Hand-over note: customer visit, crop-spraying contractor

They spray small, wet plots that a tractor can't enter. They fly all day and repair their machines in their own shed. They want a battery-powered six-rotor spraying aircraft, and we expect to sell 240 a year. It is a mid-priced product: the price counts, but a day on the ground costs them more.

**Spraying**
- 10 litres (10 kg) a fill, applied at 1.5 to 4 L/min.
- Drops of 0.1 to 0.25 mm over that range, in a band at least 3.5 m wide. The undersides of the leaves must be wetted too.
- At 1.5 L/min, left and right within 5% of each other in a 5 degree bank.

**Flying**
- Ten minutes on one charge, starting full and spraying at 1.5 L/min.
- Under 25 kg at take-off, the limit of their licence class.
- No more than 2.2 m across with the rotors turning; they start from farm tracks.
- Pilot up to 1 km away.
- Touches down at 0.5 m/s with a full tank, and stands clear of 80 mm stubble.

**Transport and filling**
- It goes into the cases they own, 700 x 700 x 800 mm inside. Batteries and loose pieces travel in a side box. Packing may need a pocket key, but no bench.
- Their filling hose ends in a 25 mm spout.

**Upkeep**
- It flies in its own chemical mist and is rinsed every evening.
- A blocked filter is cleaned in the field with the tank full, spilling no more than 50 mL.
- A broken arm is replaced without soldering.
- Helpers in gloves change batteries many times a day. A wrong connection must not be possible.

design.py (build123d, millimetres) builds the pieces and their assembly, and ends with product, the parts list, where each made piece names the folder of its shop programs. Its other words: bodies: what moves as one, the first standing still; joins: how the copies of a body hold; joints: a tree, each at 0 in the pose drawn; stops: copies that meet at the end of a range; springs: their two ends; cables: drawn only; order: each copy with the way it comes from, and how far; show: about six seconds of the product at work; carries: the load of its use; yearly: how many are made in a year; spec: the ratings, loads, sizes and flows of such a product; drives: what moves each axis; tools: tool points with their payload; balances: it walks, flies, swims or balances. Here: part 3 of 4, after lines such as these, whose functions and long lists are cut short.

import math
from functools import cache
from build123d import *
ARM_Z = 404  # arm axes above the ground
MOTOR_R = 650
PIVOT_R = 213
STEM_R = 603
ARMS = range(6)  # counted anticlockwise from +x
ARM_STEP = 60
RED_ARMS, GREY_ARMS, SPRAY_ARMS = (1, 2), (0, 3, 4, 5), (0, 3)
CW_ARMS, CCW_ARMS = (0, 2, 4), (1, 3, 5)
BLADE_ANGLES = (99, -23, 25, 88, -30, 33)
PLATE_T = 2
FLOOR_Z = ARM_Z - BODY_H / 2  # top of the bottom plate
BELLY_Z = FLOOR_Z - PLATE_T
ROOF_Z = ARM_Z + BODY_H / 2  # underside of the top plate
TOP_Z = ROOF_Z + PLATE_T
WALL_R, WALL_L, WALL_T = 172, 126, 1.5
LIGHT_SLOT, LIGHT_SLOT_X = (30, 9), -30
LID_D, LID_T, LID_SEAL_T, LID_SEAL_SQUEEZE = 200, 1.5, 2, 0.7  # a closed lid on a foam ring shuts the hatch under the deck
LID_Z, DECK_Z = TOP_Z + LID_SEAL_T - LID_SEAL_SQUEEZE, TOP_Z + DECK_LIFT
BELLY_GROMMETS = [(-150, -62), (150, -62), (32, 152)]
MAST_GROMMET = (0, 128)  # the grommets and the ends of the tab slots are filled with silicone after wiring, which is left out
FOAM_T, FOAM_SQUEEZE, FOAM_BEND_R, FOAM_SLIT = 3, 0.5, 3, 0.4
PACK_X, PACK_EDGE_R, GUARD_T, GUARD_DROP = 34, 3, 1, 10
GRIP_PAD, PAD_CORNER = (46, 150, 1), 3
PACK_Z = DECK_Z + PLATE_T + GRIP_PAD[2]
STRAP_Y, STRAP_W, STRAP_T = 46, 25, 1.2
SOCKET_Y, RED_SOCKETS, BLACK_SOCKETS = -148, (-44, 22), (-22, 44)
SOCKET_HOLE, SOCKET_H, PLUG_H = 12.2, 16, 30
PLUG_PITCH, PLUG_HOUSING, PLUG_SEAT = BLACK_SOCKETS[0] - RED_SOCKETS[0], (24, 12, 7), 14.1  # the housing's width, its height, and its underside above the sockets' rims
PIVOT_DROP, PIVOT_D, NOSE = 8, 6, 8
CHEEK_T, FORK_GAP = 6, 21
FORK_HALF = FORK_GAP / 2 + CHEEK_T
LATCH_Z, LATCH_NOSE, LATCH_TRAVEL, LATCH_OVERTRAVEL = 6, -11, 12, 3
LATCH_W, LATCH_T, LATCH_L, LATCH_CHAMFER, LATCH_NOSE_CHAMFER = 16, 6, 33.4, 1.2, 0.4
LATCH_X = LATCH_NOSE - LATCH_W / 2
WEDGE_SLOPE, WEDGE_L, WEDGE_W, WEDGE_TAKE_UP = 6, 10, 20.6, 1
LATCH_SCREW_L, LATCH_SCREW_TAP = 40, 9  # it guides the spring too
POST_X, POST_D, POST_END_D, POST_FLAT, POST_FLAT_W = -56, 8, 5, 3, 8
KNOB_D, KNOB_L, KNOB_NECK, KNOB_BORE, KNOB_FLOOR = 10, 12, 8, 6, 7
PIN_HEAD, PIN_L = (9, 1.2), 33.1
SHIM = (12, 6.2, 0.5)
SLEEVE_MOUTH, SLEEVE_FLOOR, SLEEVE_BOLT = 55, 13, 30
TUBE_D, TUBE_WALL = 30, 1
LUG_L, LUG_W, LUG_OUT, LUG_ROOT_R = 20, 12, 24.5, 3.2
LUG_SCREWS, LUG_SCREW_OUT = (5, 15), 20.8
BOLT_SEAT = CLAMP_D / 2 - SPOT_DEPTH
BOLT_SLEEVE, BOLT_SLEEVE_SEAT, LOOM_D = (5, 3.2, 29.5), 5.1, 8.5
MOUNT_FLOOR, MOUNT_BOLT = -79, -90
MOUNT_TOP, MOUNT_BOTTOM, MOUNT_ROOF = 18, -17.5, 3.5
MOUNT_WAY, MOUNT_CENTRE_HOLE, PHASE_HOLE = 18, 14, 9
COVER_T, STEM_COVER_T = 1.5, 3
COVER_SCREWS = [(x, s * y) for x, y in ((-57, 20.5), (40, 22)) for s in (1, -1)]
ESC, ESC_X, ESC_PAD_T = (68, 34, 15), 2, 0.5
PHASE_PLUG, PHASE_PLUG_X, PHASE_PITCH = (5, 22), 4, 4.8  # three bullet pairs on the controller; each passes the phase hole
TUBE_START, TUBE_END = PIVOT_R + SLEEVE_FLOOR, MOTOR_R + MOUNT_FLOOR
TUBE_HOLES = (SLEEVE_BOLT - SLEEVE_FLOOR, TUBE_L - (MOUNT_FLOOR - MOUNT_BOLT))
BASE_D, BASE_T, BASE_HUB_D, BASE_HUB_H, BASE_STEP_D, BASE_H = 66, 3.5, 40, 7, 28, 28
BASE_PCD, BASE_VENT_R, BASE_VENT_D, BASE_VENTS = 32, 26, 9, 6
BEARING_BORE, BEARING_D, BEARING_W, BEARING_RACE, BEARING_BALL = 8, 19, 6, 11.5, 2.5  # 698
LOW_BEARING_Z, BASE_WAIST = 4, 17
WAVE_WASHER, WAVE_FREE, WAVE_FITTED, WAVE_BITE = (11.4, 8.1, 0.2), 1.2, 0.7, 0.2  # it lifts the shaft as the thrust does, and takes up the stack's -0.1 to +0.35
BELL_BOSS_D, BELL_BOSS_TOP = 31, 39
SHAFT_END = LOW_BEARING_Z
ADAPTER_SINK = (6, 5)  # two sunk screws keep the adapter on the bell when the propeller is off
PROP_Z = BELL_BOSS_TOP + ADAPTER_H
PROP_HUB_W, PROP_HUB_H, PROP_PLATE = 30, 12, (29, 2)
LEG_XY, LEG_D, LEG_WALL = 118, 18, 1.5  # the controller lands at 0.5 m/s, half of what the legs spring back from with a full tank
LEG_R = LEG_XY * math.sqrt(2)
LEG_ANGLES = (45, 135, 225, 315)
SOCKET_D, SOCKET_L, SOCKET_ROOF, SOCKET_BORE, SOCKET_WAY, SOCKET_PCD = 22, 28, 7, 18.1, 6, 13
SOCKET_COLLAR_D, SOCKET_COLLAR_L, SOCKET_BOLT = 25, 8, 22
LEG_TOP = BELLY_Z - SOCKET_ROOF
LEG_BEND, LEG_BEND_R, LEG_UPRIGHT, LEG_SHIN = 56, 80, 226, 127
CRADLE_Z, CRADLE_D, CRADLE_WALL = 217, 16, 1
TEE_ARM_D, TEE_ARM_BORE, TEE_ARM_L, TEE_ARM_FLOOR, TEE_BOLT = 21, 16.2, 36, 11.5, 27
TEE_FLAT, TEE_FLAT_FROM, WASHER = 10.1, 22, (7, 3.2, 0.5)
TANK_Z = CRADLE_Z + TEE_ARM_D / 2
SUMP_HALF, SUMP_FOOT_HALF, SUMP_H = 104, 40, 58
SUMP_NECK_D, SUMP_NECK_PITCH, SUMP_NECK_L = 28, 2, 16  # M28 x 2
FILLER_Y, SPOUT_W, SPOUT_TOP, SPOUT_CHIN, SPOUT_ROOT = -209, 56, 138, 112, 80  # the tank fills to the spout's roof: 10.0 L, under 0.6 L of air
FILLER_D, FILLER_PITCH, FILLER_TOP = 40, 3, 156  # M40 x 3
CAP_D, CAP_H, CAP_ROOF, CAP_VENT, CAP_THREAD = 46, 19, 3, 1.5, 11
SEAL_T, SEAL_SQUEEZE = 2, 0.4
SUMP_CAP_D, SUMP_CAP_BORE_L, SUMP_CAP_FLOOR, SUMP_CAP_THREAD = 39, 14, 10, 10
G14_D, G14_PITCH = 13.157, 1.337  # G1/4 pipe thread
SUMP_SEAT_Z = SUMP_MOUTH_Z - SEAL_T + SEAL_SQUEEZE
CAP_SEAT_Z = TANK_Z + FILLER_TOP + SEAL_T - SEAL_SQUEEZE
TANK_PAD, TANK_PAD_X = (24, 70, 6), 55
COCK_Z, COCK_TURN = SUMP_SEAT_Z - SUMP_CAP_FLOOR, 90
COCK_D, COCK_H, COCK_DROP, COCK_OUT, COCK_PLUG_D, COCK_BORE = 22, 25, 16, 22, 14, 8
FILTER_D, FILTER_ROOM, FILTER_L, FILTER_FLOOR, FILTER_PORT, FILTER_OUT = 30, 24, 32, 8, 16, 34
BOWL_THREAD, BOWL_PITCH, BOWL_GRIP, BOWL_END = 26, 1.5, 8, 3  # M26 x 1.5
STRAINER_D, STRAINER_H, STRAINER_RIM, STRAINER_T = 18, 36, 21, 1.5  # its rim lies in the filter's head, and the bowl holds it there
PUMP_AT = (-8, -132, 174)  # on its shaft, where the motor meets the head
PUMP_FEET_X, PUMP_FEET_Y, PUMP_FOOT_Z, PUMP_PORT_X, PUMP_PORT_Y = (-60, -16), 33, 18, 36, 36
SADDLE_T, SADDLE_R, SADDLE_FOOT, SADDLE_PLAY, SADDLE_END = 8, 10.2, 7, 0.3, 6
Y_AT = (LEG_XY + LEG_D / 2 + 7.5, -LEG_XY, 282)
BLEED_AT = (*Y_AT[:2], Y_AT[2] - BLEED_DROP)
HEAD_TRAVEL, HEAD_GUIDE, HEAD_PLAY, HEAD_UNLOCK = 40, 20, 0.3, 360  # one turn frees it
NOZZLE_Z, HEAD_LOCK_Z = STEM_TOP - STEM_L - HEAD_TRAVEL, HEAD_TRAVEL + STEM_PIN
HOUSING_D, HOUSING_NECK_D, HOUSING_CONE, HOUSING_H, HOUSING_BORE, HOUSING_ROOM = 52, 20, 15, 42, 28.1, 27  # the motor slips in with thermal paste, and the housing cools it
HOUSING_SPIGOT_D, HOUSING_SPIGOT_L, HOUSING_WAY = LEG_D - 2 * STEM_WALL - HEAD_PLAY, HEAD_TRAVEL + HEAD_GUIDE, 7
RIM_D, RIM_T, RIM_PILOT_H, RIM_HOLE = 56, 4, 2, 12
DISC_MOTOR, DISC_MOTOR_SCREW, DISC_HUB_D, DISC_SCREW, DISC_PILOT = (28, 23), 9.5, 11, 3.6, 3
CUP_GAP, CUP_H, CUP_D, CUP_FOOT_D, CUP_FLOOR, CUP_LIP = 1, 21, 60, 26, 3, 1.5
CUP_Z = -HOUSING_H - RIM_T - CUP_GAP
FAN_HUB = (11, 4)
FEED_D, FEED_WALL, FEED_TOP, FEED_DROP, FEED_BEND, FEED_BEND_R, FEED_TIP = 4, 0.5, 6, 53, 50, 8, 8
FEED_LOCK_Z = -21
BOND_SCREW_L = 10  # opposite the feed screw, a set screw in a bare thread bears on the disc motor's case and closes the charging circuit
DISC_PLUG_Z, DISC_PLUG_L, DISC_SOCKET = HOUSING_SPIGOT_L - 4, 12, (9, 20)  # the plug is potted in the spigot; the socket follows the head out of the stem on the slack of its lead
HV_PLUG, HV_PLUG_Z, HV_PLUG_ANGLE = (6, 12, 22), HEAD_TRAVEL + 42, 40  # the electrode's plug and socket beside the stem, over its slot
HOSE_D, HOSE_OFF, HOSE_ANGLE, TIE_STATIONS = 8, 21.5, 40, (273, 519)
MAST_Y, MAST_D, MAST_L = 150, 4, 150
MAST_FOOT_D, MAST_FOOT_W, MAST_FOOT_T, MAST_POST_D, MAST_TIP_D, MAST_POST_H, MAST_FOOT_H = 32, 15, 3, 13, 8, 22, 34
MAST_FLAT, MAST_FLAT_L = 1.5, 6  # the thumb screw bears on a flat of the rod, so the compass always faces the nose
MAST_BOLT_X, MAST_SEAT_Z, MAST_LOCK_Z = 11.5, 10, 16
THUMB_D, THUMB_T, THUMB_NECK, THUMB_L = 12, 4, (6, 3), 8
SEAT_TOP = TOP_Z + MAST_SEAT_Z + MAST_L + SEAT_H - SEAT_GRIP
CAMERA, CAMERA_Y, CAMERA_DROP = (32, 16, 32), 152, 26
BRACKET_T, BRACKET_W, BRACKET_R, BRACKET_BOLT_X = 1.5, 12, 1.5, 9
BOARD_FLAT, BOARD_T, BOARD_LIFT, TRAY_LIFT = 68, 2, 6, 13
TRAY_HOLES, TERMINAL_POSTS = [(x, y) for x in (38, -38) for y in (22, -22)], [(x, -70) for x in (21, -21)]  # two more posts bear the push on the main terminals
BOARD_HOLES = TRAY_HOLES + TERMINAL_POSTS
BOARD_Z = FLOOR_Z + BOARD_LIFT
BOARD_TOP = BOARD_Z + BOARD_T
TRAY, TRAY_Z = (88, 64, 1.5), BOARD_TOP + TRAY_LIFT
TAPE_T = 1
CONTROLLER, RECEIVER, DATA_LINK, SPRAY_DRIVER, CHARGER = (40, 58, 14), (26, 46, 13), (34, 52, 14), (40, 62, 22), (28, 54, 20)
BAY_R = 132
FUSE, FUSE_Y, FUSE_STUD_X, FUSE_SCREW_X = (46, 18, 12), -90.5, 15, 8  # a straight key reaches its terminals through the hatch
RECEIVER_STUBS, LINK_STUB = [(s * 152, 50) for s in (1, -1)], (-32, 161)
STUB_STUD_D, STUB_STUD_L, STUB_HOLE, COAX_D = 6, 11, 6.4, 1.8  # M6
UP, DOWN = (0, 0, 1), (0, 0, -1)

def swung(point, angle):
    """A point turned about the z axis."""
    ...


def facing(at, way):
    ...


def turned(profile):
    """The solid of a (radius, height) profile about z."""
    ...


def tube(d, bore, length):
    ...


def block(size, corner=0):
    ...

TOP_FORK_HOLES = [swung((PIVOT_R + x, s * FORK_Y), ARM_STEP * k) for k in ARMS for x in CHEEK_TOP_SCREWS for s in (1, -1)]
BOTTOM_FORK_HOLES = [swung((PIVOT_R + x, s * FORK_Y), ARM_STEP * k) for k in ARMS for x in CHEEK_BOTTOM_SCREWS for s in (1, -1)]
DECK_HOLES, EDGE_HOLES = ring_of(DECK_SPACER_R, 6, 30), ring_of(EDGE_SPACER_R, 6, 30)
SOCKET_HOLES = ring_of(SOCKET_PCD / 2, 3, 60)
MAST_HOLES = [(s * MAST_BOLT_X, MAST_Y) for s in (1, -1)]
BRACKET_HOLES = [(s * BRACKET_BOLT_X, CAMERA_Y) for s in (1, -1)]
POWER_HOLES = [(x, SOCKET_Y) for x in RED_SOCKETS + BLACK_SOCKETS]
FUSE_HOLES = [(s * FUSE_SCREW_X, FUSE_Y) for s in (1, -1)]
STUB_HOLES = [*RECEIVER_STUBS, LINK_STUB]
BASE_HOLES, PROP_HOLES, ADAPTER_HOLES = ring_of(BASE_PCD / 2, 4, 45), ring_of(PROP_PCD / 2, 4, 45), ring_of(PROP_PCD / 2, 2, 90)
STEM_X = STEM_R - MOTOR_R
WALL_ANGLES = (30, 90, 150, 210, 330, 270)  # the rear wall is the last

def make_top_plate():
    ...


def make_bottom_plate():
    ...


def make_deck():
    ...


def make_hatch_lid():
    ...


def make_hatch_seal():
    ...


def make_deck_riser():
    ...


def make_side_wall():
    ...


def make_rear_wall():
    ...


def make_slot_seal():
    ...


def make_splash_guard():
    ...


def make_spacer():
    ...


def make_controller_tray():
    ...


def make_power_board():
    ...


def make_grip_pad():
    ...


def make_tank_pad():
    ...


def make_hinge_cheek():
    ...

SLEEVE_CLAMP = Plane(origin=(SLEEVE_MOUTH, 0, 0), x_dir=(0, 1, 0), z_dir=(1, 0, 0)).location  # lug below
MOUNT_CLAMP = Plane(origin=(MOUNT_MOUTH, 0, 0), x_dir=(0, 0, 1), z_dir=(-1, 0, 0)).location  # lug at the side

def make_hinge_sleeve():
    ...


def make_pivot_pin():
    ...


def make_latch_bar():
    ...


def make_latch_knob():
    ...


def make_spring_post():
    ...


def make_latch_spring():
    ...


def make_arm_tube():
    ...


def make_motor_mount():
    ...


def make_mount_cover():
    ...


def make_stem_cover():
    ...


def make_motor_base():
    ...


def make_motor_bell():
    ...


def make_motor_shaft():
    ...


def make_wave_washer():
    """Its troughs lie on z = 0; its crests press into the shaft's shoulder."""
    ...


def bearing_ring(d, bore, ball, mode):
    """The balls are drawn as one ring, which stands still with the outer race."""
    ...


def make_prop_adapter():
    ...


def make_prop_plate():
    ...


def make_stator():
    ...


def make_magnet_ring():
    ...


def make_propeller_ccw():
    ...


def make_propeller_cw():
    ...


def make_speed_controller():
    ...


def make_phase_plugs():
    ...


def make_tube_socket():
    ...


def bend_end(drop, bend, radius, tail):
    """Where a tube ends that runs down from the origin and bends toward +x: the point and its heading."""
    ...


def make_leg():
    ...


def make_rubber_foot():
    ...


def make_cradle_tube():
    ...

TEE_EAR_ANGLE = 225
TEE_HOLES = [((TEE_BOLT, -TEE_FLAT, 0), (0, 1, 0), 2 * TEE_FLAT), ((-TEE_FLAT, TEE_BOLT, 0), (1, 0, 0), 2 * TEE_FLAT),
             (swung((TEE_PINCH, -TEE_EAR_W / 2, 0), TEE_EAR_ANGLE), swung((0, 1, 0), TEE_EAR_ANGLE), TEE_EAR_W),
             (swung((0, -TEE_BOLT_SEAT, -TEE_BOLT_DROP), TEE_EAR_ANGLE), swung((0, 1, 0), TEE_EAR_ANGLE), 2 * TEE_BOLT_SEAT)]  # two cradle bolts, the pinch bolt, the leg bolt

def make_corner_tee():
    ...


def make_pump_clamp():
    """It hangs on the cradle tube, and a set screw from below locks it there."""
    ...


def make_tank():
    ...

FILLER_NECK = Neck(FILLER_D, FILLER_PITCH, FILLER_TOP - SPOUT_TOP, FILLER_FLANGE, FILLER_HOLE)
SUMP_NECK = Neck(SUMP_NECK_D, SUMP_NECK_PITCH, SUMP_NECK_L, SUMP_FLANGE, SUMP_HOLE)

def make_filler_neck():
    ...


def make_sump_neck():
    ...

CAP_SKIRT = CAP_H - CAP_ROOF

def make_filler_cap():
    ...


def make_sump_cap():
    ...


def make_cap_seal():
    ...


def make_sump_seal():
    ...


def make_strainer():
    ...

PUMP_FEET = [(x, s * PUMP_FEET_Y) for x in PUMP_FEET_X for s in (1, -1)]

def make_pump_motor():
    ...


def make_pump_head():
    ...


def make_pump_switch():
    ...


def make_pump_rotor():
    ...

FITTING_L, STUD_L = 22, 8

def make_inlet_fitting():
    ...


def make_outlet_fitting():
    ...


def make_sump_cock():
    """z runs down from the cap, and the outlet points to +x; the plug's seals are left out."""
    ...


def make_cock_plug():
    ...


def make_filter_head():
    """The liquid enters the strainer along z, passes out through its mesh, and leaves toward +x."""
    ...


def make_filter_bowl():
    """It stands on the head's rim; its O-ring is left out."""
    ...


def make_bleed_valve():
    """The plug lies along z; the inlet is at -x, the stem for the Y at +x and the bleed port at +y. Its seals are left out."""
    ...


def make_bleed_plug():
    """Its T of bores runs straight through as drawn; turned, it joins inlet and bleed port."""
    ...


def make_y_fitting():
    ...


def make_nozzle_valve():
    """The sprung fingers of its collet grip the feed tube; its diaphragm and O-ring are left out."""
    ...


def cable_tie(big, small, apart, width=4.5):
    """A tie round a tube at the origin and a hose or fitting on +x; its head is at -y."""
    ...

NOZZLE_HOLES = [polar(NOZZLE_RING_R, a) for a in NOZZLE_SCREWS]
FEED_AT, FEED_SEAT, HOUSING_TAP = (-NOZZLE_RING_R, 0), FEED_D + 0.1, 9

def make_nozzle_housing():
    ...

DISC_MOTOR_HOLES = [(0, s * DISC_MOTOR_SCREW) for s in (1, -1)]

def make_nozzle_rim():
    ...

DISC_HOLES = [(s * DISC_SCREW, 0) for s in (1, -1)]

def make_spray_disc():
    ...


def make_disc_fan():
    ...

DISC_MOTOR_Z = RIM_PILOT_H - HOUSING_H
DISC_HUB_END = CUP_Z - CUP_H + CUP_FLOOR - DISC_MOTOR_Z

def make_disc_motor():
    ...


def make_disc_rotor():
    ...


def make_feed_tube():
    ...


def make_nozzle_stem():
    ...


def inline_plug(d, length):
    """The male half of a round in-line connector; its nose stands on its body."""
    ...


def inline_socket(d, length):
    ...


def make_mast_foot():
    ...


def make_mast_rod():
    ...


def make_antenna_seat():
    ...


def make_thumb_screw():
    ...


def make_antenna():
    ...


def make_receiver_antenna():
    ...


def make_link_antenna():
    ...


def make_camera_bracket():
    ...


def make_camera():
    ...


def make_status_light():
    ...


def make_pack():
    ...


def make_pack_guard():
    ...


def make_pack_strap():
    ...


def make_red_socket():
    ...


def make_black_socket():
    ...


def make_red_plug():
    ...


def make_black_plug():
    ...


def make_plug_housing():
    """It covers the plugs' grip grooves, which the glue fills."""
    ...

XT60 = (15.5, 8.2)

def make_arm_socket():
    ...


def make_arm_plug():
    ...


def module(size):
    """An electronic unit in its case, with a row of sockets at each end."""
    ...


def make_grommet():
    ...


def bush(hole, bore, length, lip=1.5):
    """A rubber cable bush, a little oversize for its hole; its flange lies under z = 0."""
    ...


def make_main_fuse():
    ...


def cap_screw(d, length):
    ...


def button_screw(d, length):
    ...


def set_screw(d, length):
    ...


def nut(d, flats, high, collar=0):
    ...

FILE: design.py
@cache
def hex_bolt(d, length, flats, high):
    shank = turned([(0, -length), (0.38 * d, -length), (d / 2, 0.12 * d - length), (d / 2, 0), (0, 0)])
    with BuildPart() as part:
        add(shank)
        with BuildSketch():
            RegularPolygon(flats / 2, 6, major_radius=False)
        extrude(amount=high)
    return part.part


# ======== Places
def arm(k, r=0):
    """The frame of arm k: on its axis, r from the centre, x outward."""
    return Rot(Z=ARM_STEP * k) * Pos(r, 0, ARM_Z)


def hinge(k):
    return arm(k, PIVOT_R)


def mount(k):
    return arm(k, MOTOR_R)


def motor(k):
    return mount(k) * Pos(Z=MOUNT_TOP)


def rotor(k):
    return motor(k) * Rot(Z=BLADE_ANGLES[k] - ARM_STEP * k)


def nozzle(k):
    return arm(k, STEM_R) * Pos(Z=NOZZLE_Z)


def corner(angle, z):
    """The frame of a leg at height z, x outward on the diagonal."""
    return Rot(Z=angle) * Pos(LEG_R, 0, z)


def bay(angle):
    return Rot(Z=angle) * Pos(BAY_R, 0, FLOOR_Z)


def over(holes, z):
    return [Pos(x, y, z) for x, y in holes]


def under(holes, z):
    return [Pos(x, y, z) * Rot(X=180) for x, y in holes]


def across(at, way, half):
    """The places of a cross bolt's head and of its nut."""
    return facing(Vector(at) + Vector(way) * half, way), facing(Vector(at) - Vector(way) * half, -Vector(way))


def rear_side(k):
    """The sign of y, in a side arm's frame, that points to the tail."""
    return -1 if k == 0 else 1


def electrode_plug(k):
    """The frame of the electrode's plug: on the stem's axis, x toward the plug."""
    return nozzle(k) * Rot(Z=180 + HV_PLUG_ANGLE * rear_side(k)) * Pos(Z=HV_PLUG_Z)


def point(place, *xyz):
    return tuple(round(v, 3) for v in (place * Pos(*xyz)).position)


def way(k, *xyz):
    return [round(v, 5) for v in swung(xyz, ARM_STEP * k)]


def names(piece, count, first=0):
    return [f"{piece}-{first + i + 1}" for i in range(count)]


def of(piece, index, each=1):
    """The copies of a piece that belong to one arm, leg or nozzle."""
    return names(piece, each, index * each)


def coloured(piece, k, each=1):
    return of("Red " + piece.lower(), RED_ARMS.index(k), each) if k in RED_ARMS else of(piece, GREY_ARMS.index(k), each)


PLAIN_ARMS = tuple(k for k in ARMS if k not in SPRAY_ARMS)
BAY_UNITS = {"Receiver": (RECEIVER, 30), "Data link": (DATA_LINK, 150), "Spray driver": (SPRAY_DRIVER, 210), "Charging module": (CHARGER, 330)}
CONTROLLER_Z = TRAY_Z + TRAY[2] + TAPE_T
XT60_Z = BOARD_TOP + XT60[1] / 2
LIGHT_Y = -WALL_R - WALL_T
ESC_TOP = MOUNT_BOTTOM + ESC_PAD_T + ESC[2]
HV_PLUG_R = (LEG_D + HV_PLUG[0]) / 2
COCK = Plane(origin=(0, 0, COCK_Z), x_dir=(0, 1, 0), z_dir=DOWN).location
FILTER = Plane(origin=(0, COCK_OUT, COCK_Z - COCK_DROP), x_dir=(1, 0, 0), z_dir=(0, 1, 0)).location
BLEED = Plane(origin=BLEED_AT, x_dir=UP, z_dir=(1, 0, 0)).location
BALANCE_PLUGS = [Pos(-56, -120, TOP_Z) * Rot(Z=-20), Pos(0, -126, TOP_Z)]

if __name__ == "__main__":
    wall, splash_guard, spacer, cheek, sleeve = make_side_wall(), make_splash_guard(), make_spacer(), make_hinge_cheek(), make_hinge_sleeve()
    pin, bar, knob, post, spring = make_pivot_pin(), make_latch_bar(), make_latch_knob(), make_spring_post(), make_latch_spring()
    arm_tube, motor_mount, mount_cover, stem_cover = make_arm_tube(), make_motor_mount(), make_mount_cover(), make_stem_cover()
    base, bell, shaft, stator, magnets = make_motor_base(), make_motor_bell(), make_motor_shaft(), make_stator(), make_magnet_ring()
    adapter, prop_plate, prop_cw, prop_ccw, esc = make_prop_adapter(), make_prop_plate(), make_propeller_cw(), make_propeller_ccw(), make_speed_controller()
    socket, leg, foot, tee, cradle_tube, saddle = make_tube_socket(), make_leg(), make_rubber_foot(), make_corner_tee(), make_cradle_tube(), make_pump_clamp()
    stem, housing, rim, disc, fan = make_nozzle_stem(), make_nozzle_housing(), make_nozzle_rim(), make_spray_disc(), make_disc_fan()
    disc_motor, disc_rotor, feed_tube, valve, thumb_screw = make_disc_motor(), make_disc_rotor(), make_feed_tube(), make_nozzle_valve(), make_thumb_screw()
    pack, guard, strap, grip_pad, tank_pad = make_pack(), make_pack_guard(), make_pack_strap(), make_grip_pad(), make_tank_pad()
    red_socket, black_socket, red_plug, black_plug, plug_housing = make_red_socket(), make_black_socket(), make_red_plug(), make_black_plug(), make_plug_housing()
    arm_socket, arm_plug, phase_plugs, grommet, riser = make_arm_socket(), make_arm_plug(), make_phase_plugs(), make_grommet(), make_deck_riser()
    inner_ring, outer_ring = bearing_ring(BEARING_RACE, BEARING_BORE, BEARING_BALL + 0.04, Mode.SUBTRACT), bearing_ring(BEARING_D, BEARING_RACE + 0.5, BEARING_BALL, Mode.ADD)
    shim, pin_washer, shaft_washer, wave_washer, washer, bolt_sleeve = tube(*SHIM), tube(9, 3.2, 0.8), tube(10, 4.3, 1), make_wave_washer(), tube(*WASHER), tube(*BOLT_SLEEVE)
    lead_bush, stem_bush = bush(PHASE_HOLE, 6.4, MOUNT_ROOF + BASE_T - 0.5), bush(SOCKET_WAY, 4, STEM_COVER_T + SOCKET_ROOF, 0.5)
    disc_plug, disc_socket = inline_plug(HOUSING_WAY - 0.15, DISC_PLUG_L), inline_socket(*DISC_SOCKET)
    hv_plug, hv_socket, stem_tie = inline_plug(*HV_PLUG[:2]), inline_socket(HV_PLUG[0], HV_PLUG[2]), cable_tie(LEG_D, HV_PLUG[0], HV_PLUG_R, 2.5)
    board_spacer, tray_spacer, esc_pad, balance_plug = nut(3, 5.5, BOARD_LIFT), tube(6, 3.2, TRAY_LIFT), block((*ESC[:2], ESC_PAD_T), 3), block((20, 14, 6), 1)
    tape, hose_tie, lock_nut = block((24, 44, TAPE_T), 2), cable_tie(TUBE_D, HOSE_D, HOSE_OFF), nut(3, 5.5, 2.4, 1.6)

    walls = [Rot(Z=a + 90) * Pos(0, -WALL_R, ARM_Z) * Rot(X=90) for a in WALL_ANGLES]
    cheeks = [Pos(Y=FORK_HALF) * Rot(X=90), Pos(Y=-FORK_GAP / 2) * Rot(X=90)]
    pinch = [facing((LUG_W / 2, -LUG_SCREW_OUT, -z), (1, 0, 0)) for z in LUG_SCREWS]
    sleeve_bolt, mount_bolt = across((SLEEVE_BOLT, 0, 0), (0, 1, 0), BOLT_SEAT), across((MOUNT_BOLT, 0, 0), (0, -1, 0), BOLT_SEAT)
    socket_bolt = across((0, 0, -SOCKET_BOLT), (0, 1, 0), SOCKET_COLLAR_D / 2)
    sockets = [corner(a, BELLY_Z) for a in LEG_ANGLES] + [arm(k, STEM_R) * Pos(Z=MOUNT_BOTTOM - STEM_COVER_T) for k in SPRAY_ARMS]
    tees = [corner(a, CRADLE_Z) * Rot(Z=-TEE_EAR_ANGLE) for a in LEG_ANGLES]
    tee_bolts = [across(Vector(at) + Vector(along) * (length / 2), -Vector(along), length / 2) for at, along, length in TEE_HOLES]
    tee_seats, tee_bolts[2] = tee_bolts[2], [seat * Pos(Z=WASHER[2]) for seat in tee_bolts[2]]
    saddles = [Plane(origin=(PUMP_AT[0] + x - SADDLE_T / 2, -LEG_XY, CRADLE_Z), x_dir=(0, 1, 0), z_dir=(1, 0, 0)).location for x in PUMP_FEET_X]
    bearings = [motor(k) * Pos(Z=z) for k in ARMS for z in (LOW_BEARING_Z, BASE_H - BEARING_W)]
    packs = [Pos(PACK_X, 0, 0), Rot(Z=180) * Pos(PACK_X, 0, 0)]
    pump, leg_tie = Pos(*PUMP_AT), cable_tie(LEG_D, HOSE_D + 7, Y_AT[0] - LEG_XY)

    assembly = Compound(children=[
        Pos(Z=BELLY_Z) * make_bottom_plate(),  # Bottom plate-1
        Pos(Z=ROOF_Z) * make_top_plate(),  # Top plate-1

        Pos(Z=LID_Z - LID_SEAL_T) * make_hatch_seal(),  # Hatch seal-1
        Pos(Z=LID_Z) * make_hatch_lid(),  # Hatch lid-1
        *[place * riser for place in over(DECK_HOLES, TOP_Z)],  # Deck riser
        Pos(Z=DECK_Z) * make_deck(),  # Deck-1
        *[place * wall for place in walls[:5]],  # Side wall
        walls[5] * make_rear_wall(),  # Rear wall-1
        walls[5] * Pos(LIGHT_SLOT_X, 0, -FOAM_T) * make_slot_seal(),  # Slot seal-1
        *[arm(k) * splash_guard for k in ARMS],  # Splash guard
        *[place * spacer for place in over(DECK_HOLES + EDGE_HOLES, FLOOR_Z)],  # Spacer
        *[place * cap_screw(3, 8) for place in under(DECK_HOLES + EDGE_HOLES, BELLY_Z)],  # Spacer screw
        *[place * cap_screw(3, 8) for place in under(BOTTOM_FORK_HOLES, BELLY_Z)],  # Fork screw
        *[place * cap_screw(3, 8) for place in over(TOP_FORK_HOLES + EDGE_HOLES, TOP_Z)],  # Top screw
        *[place * cap_screw(3, 16) for place in over(DECK_HOLES, DECK_Z + PLATE_T)],  # Deck screw
        *[place * grommet for place in over(BELLY_GROMMETS, BELLY_Z) + over([MAST_GROMMET], ROOF_Z)],  # Grommet

        *[hinge(k) * place * cheek for k in GREY_ARMS for place in cheeks],  # Hinge cheek
        *[hinge(k) * place * cheek for k in RED_ARMS for place in cheeks],  # Red hinge cheek
        *[hinge(k) * sleeve for k in GREY_ARMS],  # Hinge sleeve
        *[hinge(k) * sleeve for k in RED_ARMS],  # Red hinge sleeve
        *[hinge(k) * facing((0, FORK_HALF, -PIVOT_DROP), (0, -1, 0)) * pin for k in ARMS],  # Pivot pin
        *[hinge(k) * facing((0, s * FORK_GAP / 2, -PIVOT_DROP), (0, -s, 0)) * shim for k in ARMS for s in (1, -1)],  # Pivot shim
        *[hinge(k) * facing((0, FORK_HALF - PIN_L, -PIVOT_DROP), (0, -1, 0)) * pin_washer for k in ARMS],  # Pivot washer
        *[hinge(k) * facing((0, FORK_HALF - PIN_L - 0.8, -PIVOT_DROP), (0, -1, 0)) * button_screw(3, 6) for k in ARMS],  # Pivot screw
        *[hinge(k) * Pos(LATCH_X, 0, LATCH_Z) * bar for k in ARMS],  # Latch bar
        *[hinge(k) * facing((POST_X - POST_D / 2 - WEDGE_TAKE_UP, 0, LATCH_Z), (-1, 0, 0)) * cap_screw(3, LATCH_SCREW_L) for k in ARMS],  # Latch screw
        *[hinge(k) * facing((POST_X + POST_FLAT, 0, LATCH_Z), (1, 0, 0)) * spring for k in ARMS],  # Latch spring
        *[hinge(k) * Pos(POST_X, 0, LATCH_Z) * Rot(X=90) * post for k in ARMS],  # Spring post
        *[hinge(k) * facing((LATCH_X, s * LATCH_L / 2, LATCH_Z), (0, s, 0)) * knob for k in ARMS for s in (1, -1)],  # Latch knob
        *[hinge(k) * facing((LATCH_X, s * (LATCH_L / 2 + KNOB_FLOOR), LATCH_Z), (0, s, 0)) * cap_screw(3, 12) for k in ARMS for s in (1, -1)],  # Knob screw
        *[arm(k, TUBE_START) * Plane(origin=(0, 0, 0), x_dir=(0, 1, 0), z_dir=(1, 0, 0)).location * arm_tube for k in ARMS],  # Arm tube
        *[clamp * place * cap_screw(3, 12) for k in ARMS for clamp in (hinge(k) * SLEEVE_CLAMP, mount(k) * MOUNT_CLAMP) for place in pinch],  # Pinch screw
        *[place * cap_screw(3, 40) for k in ARMS for place in (hinge(k) * sleeve_bolt[0], mount(k) * mount_bolt[0])],  # Tube bolt
        *[place * lock_nut for k in ARMS for place in (hinge(k) * sleeve_bolt[1], mount(k) * mount_bolt[1])],  # Tube nut
        *[arm(k, TUBE_START + x) * facing((0, -BOLT_SLEEVE[2] / 2, 0), (0, 1, 0)) * bolt_sleeve for k in ARMS for x in TUBE_HOLES],  # Bolt sleeve

        *[mount(k) * motor_mount for k in GREY_ARMS],  # Motor mount
        *[mount(k) * motor_mount for k in RED_ARMS],  # Red motor mount
        *[mount(k) * Pos(Z=MOUNT_BOTTOM - COVER_T) * mount_cover for k in PLAIN_ARMS if k in GREY_ARMS],  # Mount cover
        *[mount(k) * Pos(Z=MOUNT_BOTTOM - COVER_T) * mount_cover for k in RED_ARMS],  # Red mount cover
        *[mount(k) * Pos(Z=MOUNT_BOTTOM - STEM_COVER_T) * stem_cover for k in SPRAY_ARMS],  # Stem cover
        *[mount(k) * place * button_screw(3, 8) for k in ARMS for place in under(COVER_SCREWS, MOUNT_BOTTOM - (STEM_COVER_T if k in SPRAY_ARMS else COVER_T))],  # Cover screw
        *[mount(k) * Pos(ESC_X, 0, MOUNT_BOTTOM) * esc_pad for k in ARMS],  # Thermal pad
        *[mount(k) * Pos(ESC_X, 0, MOUNT_BOTTOM + ESC_PAD_T) * esc for k in ARMS],  # Speed controller
        *[mount(k) * Pos(PHASE_PLUG_X, 0, ESC_TOP) * phase_plugs for k in ARMS],  # Phase plugs
        *[motor(k) * base for k in ARMS],  # Motor base
        *[motor(k) * place * cap_screw(4, 10) for k in ARMS for place in under(BASE_HOLES, -MOUNT_ROOF)],  # Motor screw
        *[motor(k) * Pos(-BASE_VENT_R, 0, -MOUNT_ROOF) * lead_bush for k in ARMS],  # Lead bush
        *[mount(k) * facing((STEM_X, 0, MOUNT_BOTTOM), DOWN) * stem_bush for k in SPRAY_ARMS],  # Stem bush
        *[motor(k) * stator for k in ARMS],  # Stator
        *[place * outer_ring for place in bearings],  # Bearing outer ring
        *[place * inner_ring for place in bearings],  # Bearing inner ring
        *[rotor(k) * magnets for k in ARMS],  # Magnet ring
        *[rotor(k) * bell for k in ARMS],  # Motor bell
        *[rotor(k) * shaft for k in ARMS],  # Motor shaft
        *[rotor(k) * Pos(Z=BASE_H) * wave_washer for k in ARMS],  # Wave washer
        *[rotor(k) * Pos(Z=SHAFT_END - 1) * shaft_washer for k in ARMS],  # Shaft washer
        *[rotor(k) * facing((0, 0, SHAFT_END - 1), DOWN) * button_screw(4, 8) for k in ARMS],  # Shaft screw
        *[rotor(k) * Pos(Z=BELL_BOSS_TOP) * adapter for k in ARMS],  # Prop adapter
        *[rotor(k) * place * cap_screw(3, 16) for k in ARMS for place in over(ADAPTER_HOLES, PROP_Z - ADAPTER_SINK[1])],  # Adapter screw
        *[rotor(k) * Pos(Z=PROP_Z) * prop_cw for k in CW_ARMS],  # Propeller CW
        *[rotor(k) * Pos(Z=PROP_Z) * prop_ccw for k in CCW_ARMS],  # Propeller CCW
        *[rotor(k) * Pos(Z=PROP_Z + PROP_HUB_H) * prop_plate for k in ARMS],  # Prop plate
        *[rotor(k) * place * cap_screw(3, 35) for k in ARMS for place in over(PROP_HOLES, PROP_Z + PROP_HUB_H + PROP_PLATE[1])],  # Prop screw

        *[place * socket for place in sockets],  # Tube socket
        *[place * hole * button_screw(3, 8) for place, t in zip(sockets, [PLATE_T] * 4 + [STEM_COVER_T] * 2) for hole in over(SOCKET_HOLES, t)],  # Socket screw
        *[place * socket_bolt[0] * cap_screw(3, 30) for place in sockets],  # Socket bolt
        *[place * socket_bolt[1] * lock_nut for place in sockets],  # Socket nut
        *[corner(a, LEG_TOP) * leg for a in LEG_ANGLES],  # Leg
        *[corner(a, LEG_TOP) * facing(*bend_end(LEG_UPRIGHT, LEG_BEND, LEG_BEND_R, LEG_SHIN)) * foot for a in LEG_ANGLES],  # Rubber foot
        *[place * tee for place in tees],  # Corner tee
        *[place * Plane(origin=(TEE_ARM_FLOOR, 0, 0), x_dir=(0, 1, 0), z_dir=(1, 0, 0)).location * cradle_tube for place in tees],  # Cradle tube
        *[place * bolt[0] * button_screw(3, 25) for place in tees for bolt in tee_bolts[:2]],  # Cradle bolt
        *[place * tee_bolts[2][0] * cap_screw(3, 16) for place in tees],  # Tee bolt
        *[place * tee_bolts[3][0] * cap_screw(3, 30) for place in tees],  # Leg bolt
        *[place * seat * washer for place in tees for seat in tee_seats],  # Tee washer
        *[place * bolt[1] * lock_nut for place in tees for bolt in tee_bolts],  # Tee nut

        Pos(Z=TANK_Z) * make_tank(),  # Tank-1
        Pos(0, FILLER_Y, TANK_Z + SPOUT_TOP) * make_filler_neck(),  # Filler neck-1
        Pos(Z=TANK_Z - SUMP_H) * Rot(X=180) * make_sump_neck(),  # Sump neck-1
        *[Pos(s * TANK_PAD_X, 0, BELLY_Z - TANK_PAD[2]) * tank_pad for s in (1, -1)],  # Tank pad
        Pos(0, FILLER_Y, CAP_SEAT_Z) * make_filler_cap(),  # Filler cap-1
        Pos(0, FILLER_Y, CAP_SEAT_Z - SEAL_T) * make_cap_seal(),  # Cap seal-1
        Pos(Z=SUMP_SEAT_Z) * make_sump_seal(),  # Sump seal-1
        Pos(Z=SUMP_SEAT_Z) * make_sump_cap(),  # Sump cap-1
        COCK * make_sump_cock(),  # Sump cock-1
        COCK * make_cock_plug(),  # Cock plug-1
        FILTER * make_filter_head(),  # Filter head-1
        FILTER * Pos(Z=FILTER_FLOOR - STRAINER_T) * make_strainer(),  # Strainer-1
        FILTER * Pos(Z=FILTER_L) * make_filter_bowl(),  # Filter bowl-1
        pump * make_pump_motor(),  # Pump motor-1
        pump * make_pump_head(),  # Pump head-1
        pump * make_pump_switch(),  # Pump switch-1
        pump * make_pump_rotor(),  # Pump rotor-1
        pump * facing((PUMP_PORT_X, -PUMP_PORT_Y, 0), (0, -1, 0)) * make_inlet_fitting(),  # Inlet fitting-1
        pump * facing((PUMP_PORT_X, PUMP_PORT_Y, 0), (0, 1, 0)) * make_outlet_fitting(),  # Outlet fitting-1
        *[place * saddle for place in saddles],  # Pump clamp
        *[place * facing((0, -CRADLE_D / 2 - 6, SADDLE_T / 2), (0, -1, 0)) * set_screw(4, 6) for place in saddles],  # Clamp screw
        *[pump * place * cap_screw(4, 16) for place in under(PUMP_FEET, PUMP_FOOT_Z)],  # Pump screw
        Pos(*Y_AT) * make_y_fitting(),  # Y fitting-1
        BLEED * make_bleed_valve(),  # Bleed valve-1
        BLEED * make_bleed_plug(),  # Bleed plug-1
        *[Pos(LEG_XY, -LEG_XY, z) * leg_tie for z in (Y_AT[2] + 11, BLEED_AT[2] - 16)],  # Leg tie
        *[arm(k, r) * Rot(X=rear_side(k) * HOSE_ANGLE) * Rot(Y=90) * hose_tie for k in SPRAY_ARMS for r in TIE_STATIONS],  # Hose tie

        *[nozzle(k) * Pos(Z=HEAD_TRAVEL) * Rot(Z=90) * stem for k in SPRAY_ARMS],  # Nozzle stem
        *[nozzle(k) * housing for k in SPRAY_ARMS],  # Nozzle housing
        *[nozzle(k) * facing((0, LEG_D / 2, HEAD_LOCK_Z), (0, 1, 0)) * thumb_screw for k in SPRAY_ARMS],  # Nozzle screw
        *[nozzle(k) * Pos(Z=-HOUSING_H) * rim for k in SPRAY_ARMS],  # Nozzle rim
        *[nozzle(k) * place * button_screw(3, 10) for k in SPRAY_ARMS for place in under(DISC_MOTOR_HOLES + NOZZLE_HOLES, -HOUSING_H - RIM_T)],  # Rim screw
        *[nozzle(k) * Pos(Z=DISC_MOTOR_Z) * disc_motor for k in SPRAY_ARMS],  # Disc motor
        *[nozzle(k) * Pos(Z=DISC_MOTOR_Z) * disc_rotor for k in SPRAY_ARMS],  # Disc rotor
        *[nozzle(k) * Pos(Z=CUP_Z) * disc for k in SPRAY_ARMS],  # Spray disc
        *[nozzle(k) * Pos(Z=CUP_Z - CUP_H - FAN_HUB[1]) * fan for k in SPRAY_ARMS],  # Disc fan
        *[nozzle(k) * place * cap_screw(2, 12) for k in SPRAY_ARMS for place in under(DISC_HOLES, CUP_Z - CUP_H - FAN_HUB[1])],  # Disc screw
        *[nozzle(k) * Pos(*FEED_AT, FEED_TOP) * feed_tube for k in SPRAY_ARMS],  # Feed tube
        *[nozzle(k) * Pos(*FEED_AT, FEED_TOP) * valve for k in SPRAY_ARMS],  # Nozzle valve
        *[nozzle(k) * facing((FEED_AT[0] - FEED_D / 2 - 3, 0, FEED_LOCK_Z), (-1, 0, 0)) * set_screw(3, 3) for k in SPRAY_ARMS],  # Feed screw
        *[nozzle(k) * facing((DISC_MOTOR[0] / 2 + BOND_SCREW_L, 0, FEED_LOCK_Z), (1, 0, 0)) * set_screw(3, BOND_SCREW_L) for k in SPRAY_ARMS],  # Bonding screw
        *[nozzle(k) * Pos(Z=DISC_PLUG_Z) * disc_plug for k in SPRAY_ARMS],  # Disc plug
        *[nozzle(k) * Pos(Z=DISC_PLUG_Z + DISC_PLUG_L) * disc_socket for k in SPRAY_ARMS],  # Disc socket
        *[electrode_plug(k) * Pos(X=HV_PLUG_R) * hv_plug for k in SPRAY_ARMS],  # Electrode plug
        *[electrode_plug(k) * Pos(HV_PLUG_R, 0, HV_PLUG[1]) * hv_socket for k in SPRAY_ARMS],  # Electrode socket
        *[electrode_plug(k) * Pos(Z=HV_PLUG[1] + HV_PLUG[2] / 2) * stem_tie for k in SPRAY_ARMS],  # Stem tie

        Pos(Z=BOARD_Z) * make_power_board(),  # Power board-1
        *[Rot(Z=ARM_STEP * k) * Pos(BOARD_FLAT, 0, XT60_Z) * arm_socket for k in ARMS],  # Arm socket
        *[Rot(Z=ARM_STEP * k) * Pos(BOARD_FLAT, 0, XT60_Z) * arm_plug for k in ARMS],  # Arm plug
        *[place * board_spacer for place in over(BOARD_HOLES, FLOOR_Z)],  # Board spacer
        *[place * tray_spacer for place in over(TRAY_HOLES, BOARD_TOP)],  # Tray spacer
        Pos(Z=TRAY_Z) * make_controller_tray(),  # Controller tray-1
        *[place * hex_bolt(3, 30, 5.5, 2) for place in under(TRAY_HOLES, BELLY_Z)],  # Stack bolt
        *[place * hex_bolt(3, 16, 5.5, 2) for place in under(TERMINAL_POSTS, BELLY_Z)],  # Post bolt
        *[place * lock_nut for place in over(TRAY_HOLES, TRAY_Z + TRAY[2]) + over(TERMINAL_POSTS, BOARD_TOP)],  # Stack nut
        *[place * tape for place in [bay(a) for _, a in BAY_UNITS.values()] + [Pos(Z=CONTROLLER_Z - TAPE_T)]],  # Foam tape
        Pos(0, FUSE_Y, FLOOR_Z) * make_main_fuse(),  # Main fuse-1
        *[place * button_screw(3, 6) for place in under(FUSE_HOLES, BELLY_Z)],  # Fuse screw
        Pos(Z=CONTROLLER_Z) * module(CONTROLLER),  # Flight controller-1
        bay(BAY_UNITS["Receiver"][1]) * Pos(Z=TAPE_T) * module(RECEIVER),  # Receiver-1
        bay(BAY_UNITS["Data link"][1]) * Pos(Z=TAPE_T) * module(DATA_LINK),  # Data link-1
        bay(BAY_UNITS["Spray driver"][1]) * Pos(Z=TAPE_T) * module(SPRAY_DRIVER),  # Spray driver-1
        bay(BAY_UNITS["Charging module"][1]) * Pos(Z=TAPE_T) * module(CHARGER),  # Charging module-1
        Pos(0, LIGHT_Y, ARM_Z) * Rot(X=90) * make_status_light(),  # Status light-1
        *[place * make_receiver_antenna() for place in over(RECEIVER_STUBS, BELLY_Z)],  # Receiver antenna
        Pos(*LINK_STUB, BELLY_Z) * make_link_antenna(),  # Link antenna-1
        *[place * nut(STUB_STUD_D, 10, 5.2, 1.8) for place in over(STUB_HOLES, FLOOR_Z)],  # Antenna nut

        *[Pos(x, SOCKET_Y, TOP_Z) * red_socket for x in RED_SOCKETS],  # Red socket
        *[Pos(x, SOCKET_Y, TOP_Z) * black_socket for x in BLACK_SOCKETS],  # Black socket
        *[place * nut(12, 18, 6) for place in over(POWER_HOLES, ROOF_Z - 6)],  # Panel nut
        *[Pos(x, SOCKET_Y, TOP_Z + SOCKET_H) * red_plug for x in RED_SOCKETS],  # Red plug
        *[Pos(x, SOCKET_Y, TOP_Z + SOCKET_H) * black_plug for x in BLACK_SOCKETS],  # Black plug
        *[Pos(x + PLUG_PITCH / 2, SOCKET_Y, TOP_Z + SOCKET_H + PLUG_HOUSING[2]) * plug_housing for x in RED_SOCKETS],  # Plug housing
        *[place * balance_plug for place in BALANCE_PLUGS],  # Balance plug
        *[place * Pos(Z=PACK_Z - GRIP_PAD[2]) * grip_pad for place in packs],  # Grip pad
        *[place * Pos(Z=PACK_Z) * pack for place in packs],  # Pack
        *[place * Pos(Z=PACK_Z) * guard for place in packs],  # Pack guard
        *[place * Pos(0, s * STRAP_Y, DECK_Z) * strap for place in packs for s in (1, -1)],  # Pack strap

        Pos(0, MAST_Y, TOP_Z) * make_mast_foot(),  # Mast foot-1
        *[place * cap_screw(3, 10) for place in over(MAST_HOLES, TOP_Z + MAST_FOOT_T)],  # Mast bolt
        *[place * lock_nut for place in under(MAST_HOLES, ROOF_Z)],  # Mast nut
        Pos(0, MAST_Y, TOP_Z + MAST_SEAT_Z) * make_mast_rod(),  # Mast rod-1
        facing((0, MAST_Y + MAST_FLAT + THUMB_L, TOP_Z + MAST_LOCK_Z), (0, 1, 0)) * thumb_screw,  # Thumb screw-1
        Pos(0, MAST_Y, SEAT_TOP) * make_antenna_seat(),  # Antenna seat-1
        Pos(0, MAST_Y, SEAT_TOP) * make_antenna(),  # Antenna-1
        Pos(0, CAMERA_Y, BELLY_Z) * make_camera_bracket(),  # Camera bracket-1
        *[place * button_screw(3, 8) for place in under(BRACKET_HOLES, BELLY_Z - BRACKET_T)],  # Bracket bolt
        *[place * lock_nut for place in over(BRACKET_HOLES, FLOOR_Z)],  # Bracket nut
        Pos(0, CAMERA_Y, BELLY_Z - CAMERA_DROP) * make_camera(),  # Camera-1
        *[facing((s * (CAMERA[0] / 2 + BRACKET_T), CAMERA_Y, BELLY_Z - CAMERA_DROP), (s, 0, 0)) * button_screw(3, 6) for s in (1, -1)],  # Camera screw
    ])


# ======== The product
SILVER, GREY, RED, BLACK = (f"{colour} anodised aluminium" for colour in ("#b4b8bc", "#5c645f", "#c8281e", "#17191a"))
CARBON, CARBON_TUBE, CARBON_BLADE, YELLOW = "#384244 plastic", "#8d979a anodised aluminium", "#56646b plastic", "#e6cf0a plastic"
ALU, LAMINATE, STAINLESS, ACETAL = "aluminium 6061-T6", "phenolic laminate", "stainless steel 303", "acetal (POM)"
OUTRUNNER = "frameless brushless outrunner motor 62 x 18, 24 slots, 28 poles, 140 rpm/V, 50 V 40 A"
PUMP = "diaphragm pump with motor 12 V 60 W, 5 L/min, flap valves and pressure switch"
DISC_DRIVE = "sealed brushless disc motor with its own controller, 12 V 30 W, 10,000 rpm, 28 x 23, case to minus through 100 kilohms"
DISC_LINK, HV_LINK = "sealed keyed two-pole in-line plug and socket 5 A", "shrouded high-voltage in-line plug and socket 10 kV"
ANGLE_COCK, LINE_FILTER = "quarter-turn angle cock G1/4 with O-rings, 8 mm bore", "angle line strainer G1/4 to 12 mm push-in, screw-off bowl with O-ring"
BLEED_COCK = "quarter-turn three-way push-in cock 10 bar, 8 mm hose to 8 mm stem, 6 mm branch"
LIPO = "lithium polymer pack 6S 22.2 V 12 Ah with protection board and thermistor"  # the board balances and warns; it does not cut off in flight


def made(folder, material, finish, **more):
    return {"folder": folder, "material": material, "finish": finish, **more}


def bought(name, finish=None, grams=None, material=None, **more):
    given = {"bought": name, "finish": finish, "grams": grams, "material": material, **more}
    return {key: value for key, value in given.items() if value is not None}


def fastener(name):
    # Screws in tapped metal are set in thread locker (propeller, latch and thumb screws have a nylon patch instead), and nuts have nylon rings;
    # the joins leave the locker out
    return bought(name + " A2", "blackened steel")


def thread(d, pitch, at, along, length, male=False):
    return {"male": male, "d": d, "pitch": pitch, "from": list(at), "to": list(Vector(at) + Vector(along) * length)}


def neck_thread(neck):
    return [thread(neck.d, neck.pitch, (0, 0, neck.length), DOWN, neck.length - neck.relief_top, True)]


STUD = [thread(G14_D, G14_PITCH, (0, 0, 0), DOWN, STUD_L, True)]

PIECES = {
    "Bottom plate": made("bottom_plate", LAMINATE, CARBON), "Top plate": made("top_plate", LAMINATE, CARBON), "Deck": made("deck", LAMINATE, CARBON),
    "Side wall": made("side_wall", LAMINATE, CARBON), "Rear wall": made("rear_wall", LAMINATE, CARBON), "Controller tray": made("controller_tray", LAMINATE, CARBON),
    "Spacer": made("spacer", ALU, RED), "Deck riser": made("deck_riser", ALU, RED),
    "Hatch lid": made("hatch_lid", LAMINATE, CARBON), "Hatch seal": made("hatch_seal", "foam", "black rubber"),
    "Splash guard": made("splash_guard", "foam", "black rubber"), "Slot seal": made("slot_seal", "foam", "black rubber"),
    "Hinge cheek": made("hinge_cheek", ALU, SILVER), "Red hinge cheek": made("hinge_cheek", ALU, RED),
    "Hinge sleeve": made("hinge_sleeve", ALU, SILVER), "Red hinge sleeve": made("hinge_sleeve", ALU, RED),
    "Pivot pin": made("pivot_pin", "stainless steel 420", "stainless steel"), "Latch bar": made("latch_bar", STAINLESS, "stainless steel"),
    "Latch spring": made("latch_spring", "stainless steel 304", "stainless steel"), "Spring post": made("spring_post", ALU, SILVER), "Latch knob": made("latch_knob", ALU, RED),
    "Arm tube": made("arm_tube", ALU, CARBON_TUBE),
    "Motor mount": made("motor_mount", ALU, GREY), "Red motor mount": made("motor_mount", ALU, RED),
    "Mount cover": made("mount_cover", ALU, GREY), "Red mount cover": made("mount_cover", ALU, RED), "Stem cover": made("stem_cover", ALU, GREY),
    "Motor base": made("motor_base", ALU, BLACK), "Motor bell": made("motor_bell", ALU, BLACK), "Motor shaft": made("motor_shaft", "stainless steel 420", "stainless steel"),
    "Prop adapter": made("prop_adapter", ALU, SILVER), "Prop plate": made("prop_plate", ALU, SILVER),
    "Tube socket": made("tube_socket", ALU, BLACK), "Leg": made("leg", ALU, BLACK), "Cradle tube": made("cradle_tube", ALU, BLACK),
    "Corner tee": made("corner_tee", "PA6-GF30", "black plastic"), "Pump clamp": made("pump_clamp", ALU, BLACK),
    "Tank": made("tank", "HDPE", YELLOW), "Tank pad": made("tank_pad", "foam", "black rubber"),
    "Filler neck": made("filler_neck", "HDPE", YELLOW, threads=neck_thread(FILLER_NECK)), "Sump neck": made("sump_neck", "HDPE", YELLOW, threads=neck_thread(SUMP_NECK)),
    "Filler cap": made("filler_cap", "PP", "white plastic", threads=[thread(FILLER_D, FILLER_PITCH, (0, 0, -CAP_SKIRT), UP, CAP_THREAD)]),
    "Sump cap": made("sump_cap", ACETAL, "black plastic", threads=[thread(SUMP_NECK_D, SUMP_NECK_PITCH, (0, 0, SUMP_CAP_BORE_L), DOWN, SUMP_CAP_THREAD)]),
    "Cap seal": made("cap_seal", "rubber EPDM", "black rubber"), "Sump seal": made("sump_seal", "rubber EPDM", "black rubber"),
    "Nozzle stem": made("nozzle_stem", ALU, BLACK), "Nozzle housing": made("nozzle_housing", ALU, BLACK), "Nozzle rim": made("nozzle_rim", ACETAL, "black plastic"),
    "Spray disc": made("spray_disc", ACETAL, "#9c1f1a plastic"), "Feed tube": made("feed_tube", "stainless steel 316", "stainless steel"),
    "Plug housing": made("plug_housing", LAMINATE, CARBON),
    "Power board": made("power_board", "FR4", "black plastic"), "Grip pad": made("grip_pad", "felt", "black rubber"),
    "Mast foot": made("mast_foot", ALU, BLACK), "Mast rod": made("mast_rod", ALU, BLACK), "Antenna seat": made("antenna_seat", ALU, BLACK),
    **{name: made("thumb_screw", STAINLESS, "stainless steel", threads=[thread(3, 0.5, (0, 0, -THUMB_L), UP, THUMB_L - 1.5, True)]) for name in ("Thumb screw", "Nozzle screw")},
    "Camera bracket": made("camera_bracket", "aluminium 5052-H32", BLACK),

    **{name: fastener("ISO4762 M3x8") for name in ("Spacer screw", "Fork screw", "Top screw")},
    **{name: fastener("ISO4762 M3x16") for name in ("Deck screw", "Tee bolt", "Adapter screw")},
    **{name: fastener("ISO4762 M3x30") for name in ("Socket bolt", "Leg bolt")},
    **{name: fastener("ISO4762 M3x40") for name in ("Tube bolt", "Latch screw")},
    **{name: fastener("ISO4762 M3x12") for name in ("Knob screw", "Pinch screw")},
    "Mast bolt": fastener("ISO4762 M3x10"), "Stack bolt": fastener("ISO4017 M3x30"), "Post bolt": fastener("ISO4017 M3x16"), "Cradle bolt": fastener("ISO7380 M3x25"),
    **{name: fastener("ISO7380 M3x6") for name in ("Pivot screw", "Camera screw", "Fuse screw")},
    **{name: fastener("ISO7380 M3x8") for name in ("Cover screw", "Socket screw", "Bracket bolt")},
    **{name: bought("ISO10511 M3x0.5 A2", "stainless steel") for name in ("Tube nut", "Socket nut", "Tee nut", "Stack nut", "Mast nut", "Bracket nut")},
    "Prop screw": fastener("ISO4762 M3x35"), "Disc screw": fastener("ISO4762 M2x12"),
    "Motor screw": fastener("ISO4762 M4x10"), "Pump screw": fastener("ISO4762 M4x16"), "Shaft screw": fastener("ISO7380 M4x8"), "Rim screw": fastener("ISO7380 M3x10"),
    "Clamp screw": fastener("ISO4026 M4x6"), "Feed screw": fastener("ISO4026 M3x3"), "Bonding screw": fastener("ISO4026 M3x10"),
    "Tee washer": bought("ISO7089 M3", "stainless steel"),
    "Panel nut": bought("ISO4035 M12x1"), "Bearing outer ring": bought("BEARING 698"), "Bearing inner ring": bought("BEARING 698"),
    "Pivot shim": bought("nylon shim washer 6.2 x 12 x 0.5", "white plastic", 0.1, "PA6"),
    "Pivot washer": bought("DIN 9021 washer M3, A2", "stainless steel", 0.3, "stainless steel 304"),
    "Shaft washer": bought("flat washer 4.3 x 10 x 1, A2", "stainless steel", 0.5, "stainless steel 304"),

    "Wave washer": bought(f"wave spring washer 8.1 x 11.4 x 0.2, free height {WAVE_FREE}", "stainless steel", 0.1, "stainless spring steel 301", flexible=True),
    "Bolt sleeve": bought("glass-epoxy spacer 3.2 x 5 x 29.5", "#b9c48e plastic", 0.6, LAMINATE),
    "Board spacer": bought("brass hexagon spacer M3 x 6, tapped through", "brass", 1, "brass C360", threads=[thread(3, 0.5, (0, 0, 0), UP, BOARD_LIFT)]),
    "Tray spacer": bought("nylon spacer 3.2 x 6 x 13", "white plastic", 0.4, "PA6"),
    "Grommet": bought("rubber grommet for a 9 mm hole", "black rubber", 0.4, "rubber"), "Rubber foot": bought("rubber ferrule for 18 mm tube", "black rubber", 4, "rubber"),
    **{name: bought(f"slit rubber cable bush for a {hole} mm hole", "black rubber", grams, "rubber") for name, hole, grams in (("Lead bush", PHASE_HOLE, 0.3), ("Stem bush", SOCKET_WAY, 0.2))},
    "Main fuse": bought("bolt-down slow fuse 150 A 58 V, MIDI size, on an insulating base", "black plastic", 25, threads=[thread(3, 0.5, (s * FUSE_SCREW_X, 0, 0), UP, 6) for s in (1, -1)]),
    "Disc plug": bought(DISC_LINK, "black plastic", 2), "Disc socket": bought(DISC_LINK, "black plastic", 2),
    "Electrode plug": bought(HV_LINK, "black plastic", 1), "Electrode socket": bought(HV_LINK, "black plastic", 1),
    "Phase plugs": bought("three sleeved 3.5 mm bullet plugs and sockets 60 A, mated, in a self-adhesive clip", "black plastic", 5),
    "Stem tie": bought("cable tie 2.5 x 100", "black plastic", 0.3, "PA6", flexible=True),
    "Hose tie": bought("cable tie 4.5 x 200", "black plastic", 1, "PA6", flexible=True), "Leg tie": bought("cable tie 4.5 x 150", "black plastic", 1, "PA6", flexible=True),
    "Foam tape": bought("double-sided foam tape pad 24 x 44 x 1", "dark grey plastic", 0.5, "foam"), "Thermal pad": bought("adhesive thermal pad 68 x 34 x 0.5", "grey plastic", 2, "silicone"),
    "Stator": bought(OUTRUNNER, "copper", 212),
    "Magnet ring": bought(OUTRUNNER, BLACK, 91),
    "Speed controller": bought("potted brushless speed controller 6-12S 50 V 100 A, current limit set to 33 A", "dark grey paint", 75),
    "Propeller CW": bought("carbon propeller 600 x 200, clockwise", CARBON_BLADE, 58), "Propeller CCW": bought("carbon propeller 600 x 200, anticlockwise", CARBON_BLADE, 58),
    "Strainer": bought("stainless mesh thimble strainer 18 x 36, 50 mesh", "stainless steel", 4, "stainless steel 316"),
    "Sump cock": bought(ANGLE_COCK, "black plastic", 16, ACETAL, threads=STUD + [thread(G14_D, G14_PITCH, (COCK_OUT, 0, COCK_DROP), (-1, 0, 0), STUD_L + 1)]),
    "Cock plug": bought(ANGLE_COCK, "black plastic", 4, ACETAL),
    "Filter head": bought(LINE_FILTER, "black plastic", 16, "PP", threads=STUD + [thread(BOWL_THREAD, BOWL_PITCH, (0, 0, FILTER_L), DOWN, BOWL_GRIP + 1)]),
    "Filter bowl": bought(LINE_FILTER, "black plastic", 6, "PP", threads=[thread(BOWL_THREAD, BOWL_PITCH, (0, 0, 0), DOWN, BOWL_GRIP, True)]),
    "Bleed valve": bought(BLEED_COCK, "black plastic", 12, ACETAL), "Bleed plug": bought(BLEED_COCK, "black plastic", 3, ACETAL),
    "Inlet fitting": bought("push-in fitting G1/4 with O-ring, to 12 mm hose", "black plastic", 12, ACETAL, threads=STUD),
    "Outlet fitting": bought("push-in fitting G1/4 with O-ring, to 8 mm hose", "black plastic", 10, ACETAL, threads=STUD),
    "Y fitting": bought("push-in Y fitting for 8 mm hose", "black plastic", 14, ACETAL),
    "Nozzle valve": bought("push-in anti-drip check valve 8 to 4 mm, opens at 0.3 bar, with 1.6 mm metering orifice", "black plastic", 7, ACETAL),
    "Pump motor": bought(PUMP, "black plastic", 230), "Pump switch": bought(PUMP, "black plastic", 20), "Pump rotor": bought(PUMP, "steel", 130),
    "Pump head": bought(PUMP, "#d5dacf plastic", 110, threads=[thread(G14_D, G14_PITCH, (PUMP_PORT_X, s * PUMP_PORT_Y, 0), (0, -s, 0), 10) for s in (1, -1)]),
    "Disc motor": bought(DISC_DRIVE, "steel", 32, threads=[thread(3, 0.5, (x, y, 0), UP, 5) for x, y in DISC_MOTOR_HOLES]),
    "Disc rotor": bought(DISC_DRIVE, "steel", 22, threads=[thread(2, 0.4, (x, y, DISC_HUB_END), UP, 7) for x, y in DISC_HOLES]),
    "Disc fan": bought("two-blade propeller 90 mm, two-screw hub", "black plastic", 2, "PC"),
    "Arm socket": bought("XT60PW-F board socket 60 A", "#e8b418 plastic", 5), "Arm plug": bought("XT60 plug 60 A", "#e8b418 plastic", 4),
    "Flight controller": bought("flight controller 5 V 3 W with gyroscopes, accelerometers, barometer and battery voltage input", SILVER, 60),
    "Receiver": bought("radio receiver 2.4 GHz 5 V 0.5 W", "black plastic", 15), "Data link": bought("telemetry radio 5 V 2 W", SILVER, 35),
    **{name: bought(f"sealed through-hole stub antenna {band}, M6 stud, with RG178 lead", "black plastic", grams, threads=[thread(STUB_STUD_D, 1, (0, 0, 0), UP, STUB_STUD_L, True)])
       for name, band, grams in (("Receiver antenna", "2.4 GHz", 6), ("Link antenna", "915 MHz", 7))},
    "Antenna nut": bought("ISO10511 M6x1 A2", "stainless steel"),
    "Spray driver": bought("spray driver in an aluminium case, 50 V in, 12 V 25 A out: pump 15 A, two discs 5 A each, one switched outlet", "dark grey paint", 110),
    "Charging module": bought("potted electrostatic charging module, 12 V 3 W in, 5 kV out against minus, limited to 0.1 mA", "black plastic", 55),
    "Status light": bought("status LED module 5 V 1 W", "#d8dad8 plastic", 13), "Antenna": bought("satellite antenna and compass 5 V 0.5 W", "white plastic", 35),
    "Camera": bought("video camera 12 V 2 W, 32 x 32", "black plastic", 30, threads=[thread(3, 0.5, (s * CAMERA[0] / 2, 0, 0), (-s, 0, 0), 6) for s in (1, -1)]),
    "Red socket": bought("7 mm bullet panel socket 150 A, shrouded male with anti-spark tip, red", "#d8261c plastic", 12, threads=[thread(12, 1, (0, 0, 0), DOWN, 10, True)]),
    "Black socket": bought("7 mm bullet panel socket 150 A, shrouded female, black", "black plastic", 12, threads=[thread(12, 1, (0, 0, 0), DOWN, 10, True)]),
    "Red plug": bought("7 mm bullet plug 150 A, shrouded female, red", "#d8261c plastic", 12), "Black plug": bought("7 mm bullet plug 150 A, shrouded male, black", "black plastic", 12),
    "Balance plug": bought("JST-XH 7-pin balance plug", "white plastic", 1),
    "Pack": bought(LIPO, "#1c2220 plastic", 1460), "Pack guard": bought(LIPO, "#e4e7ea paint", 40),
    "Pack strap": bought("hook-and-loop strap 25 x 400 with buckle", "black rubber", 8, "fabric", flexible=True),
}


def propeller(k):
    return of("Propeller CW", CW_ARMS.index(k)) if k in CW_ARMS else of("Propeller CCW", CCW_ARMS.index(k))


def mount_cover_of(k):
    if k in SPRAY_ARMS:
        return of("Stem cover", SPRAY_ARMS.index(k))
    return of("Red mount cover", RED_ARMS.index(k)) if k in RED_ARMS else of("Mount cover", [j for j in PLAIN_ARMS if j in GREY_ARMS].index(k))


def gather(index, counts):
    return [copy for piece, each in counts.items() for copy in of(piece, index, each)]


BODIES, JOINTS, STOPS, SPRINGS, DRIVES, JOINS = {"frame": ["Bottom plate-1"]}, [], [], [], [], []
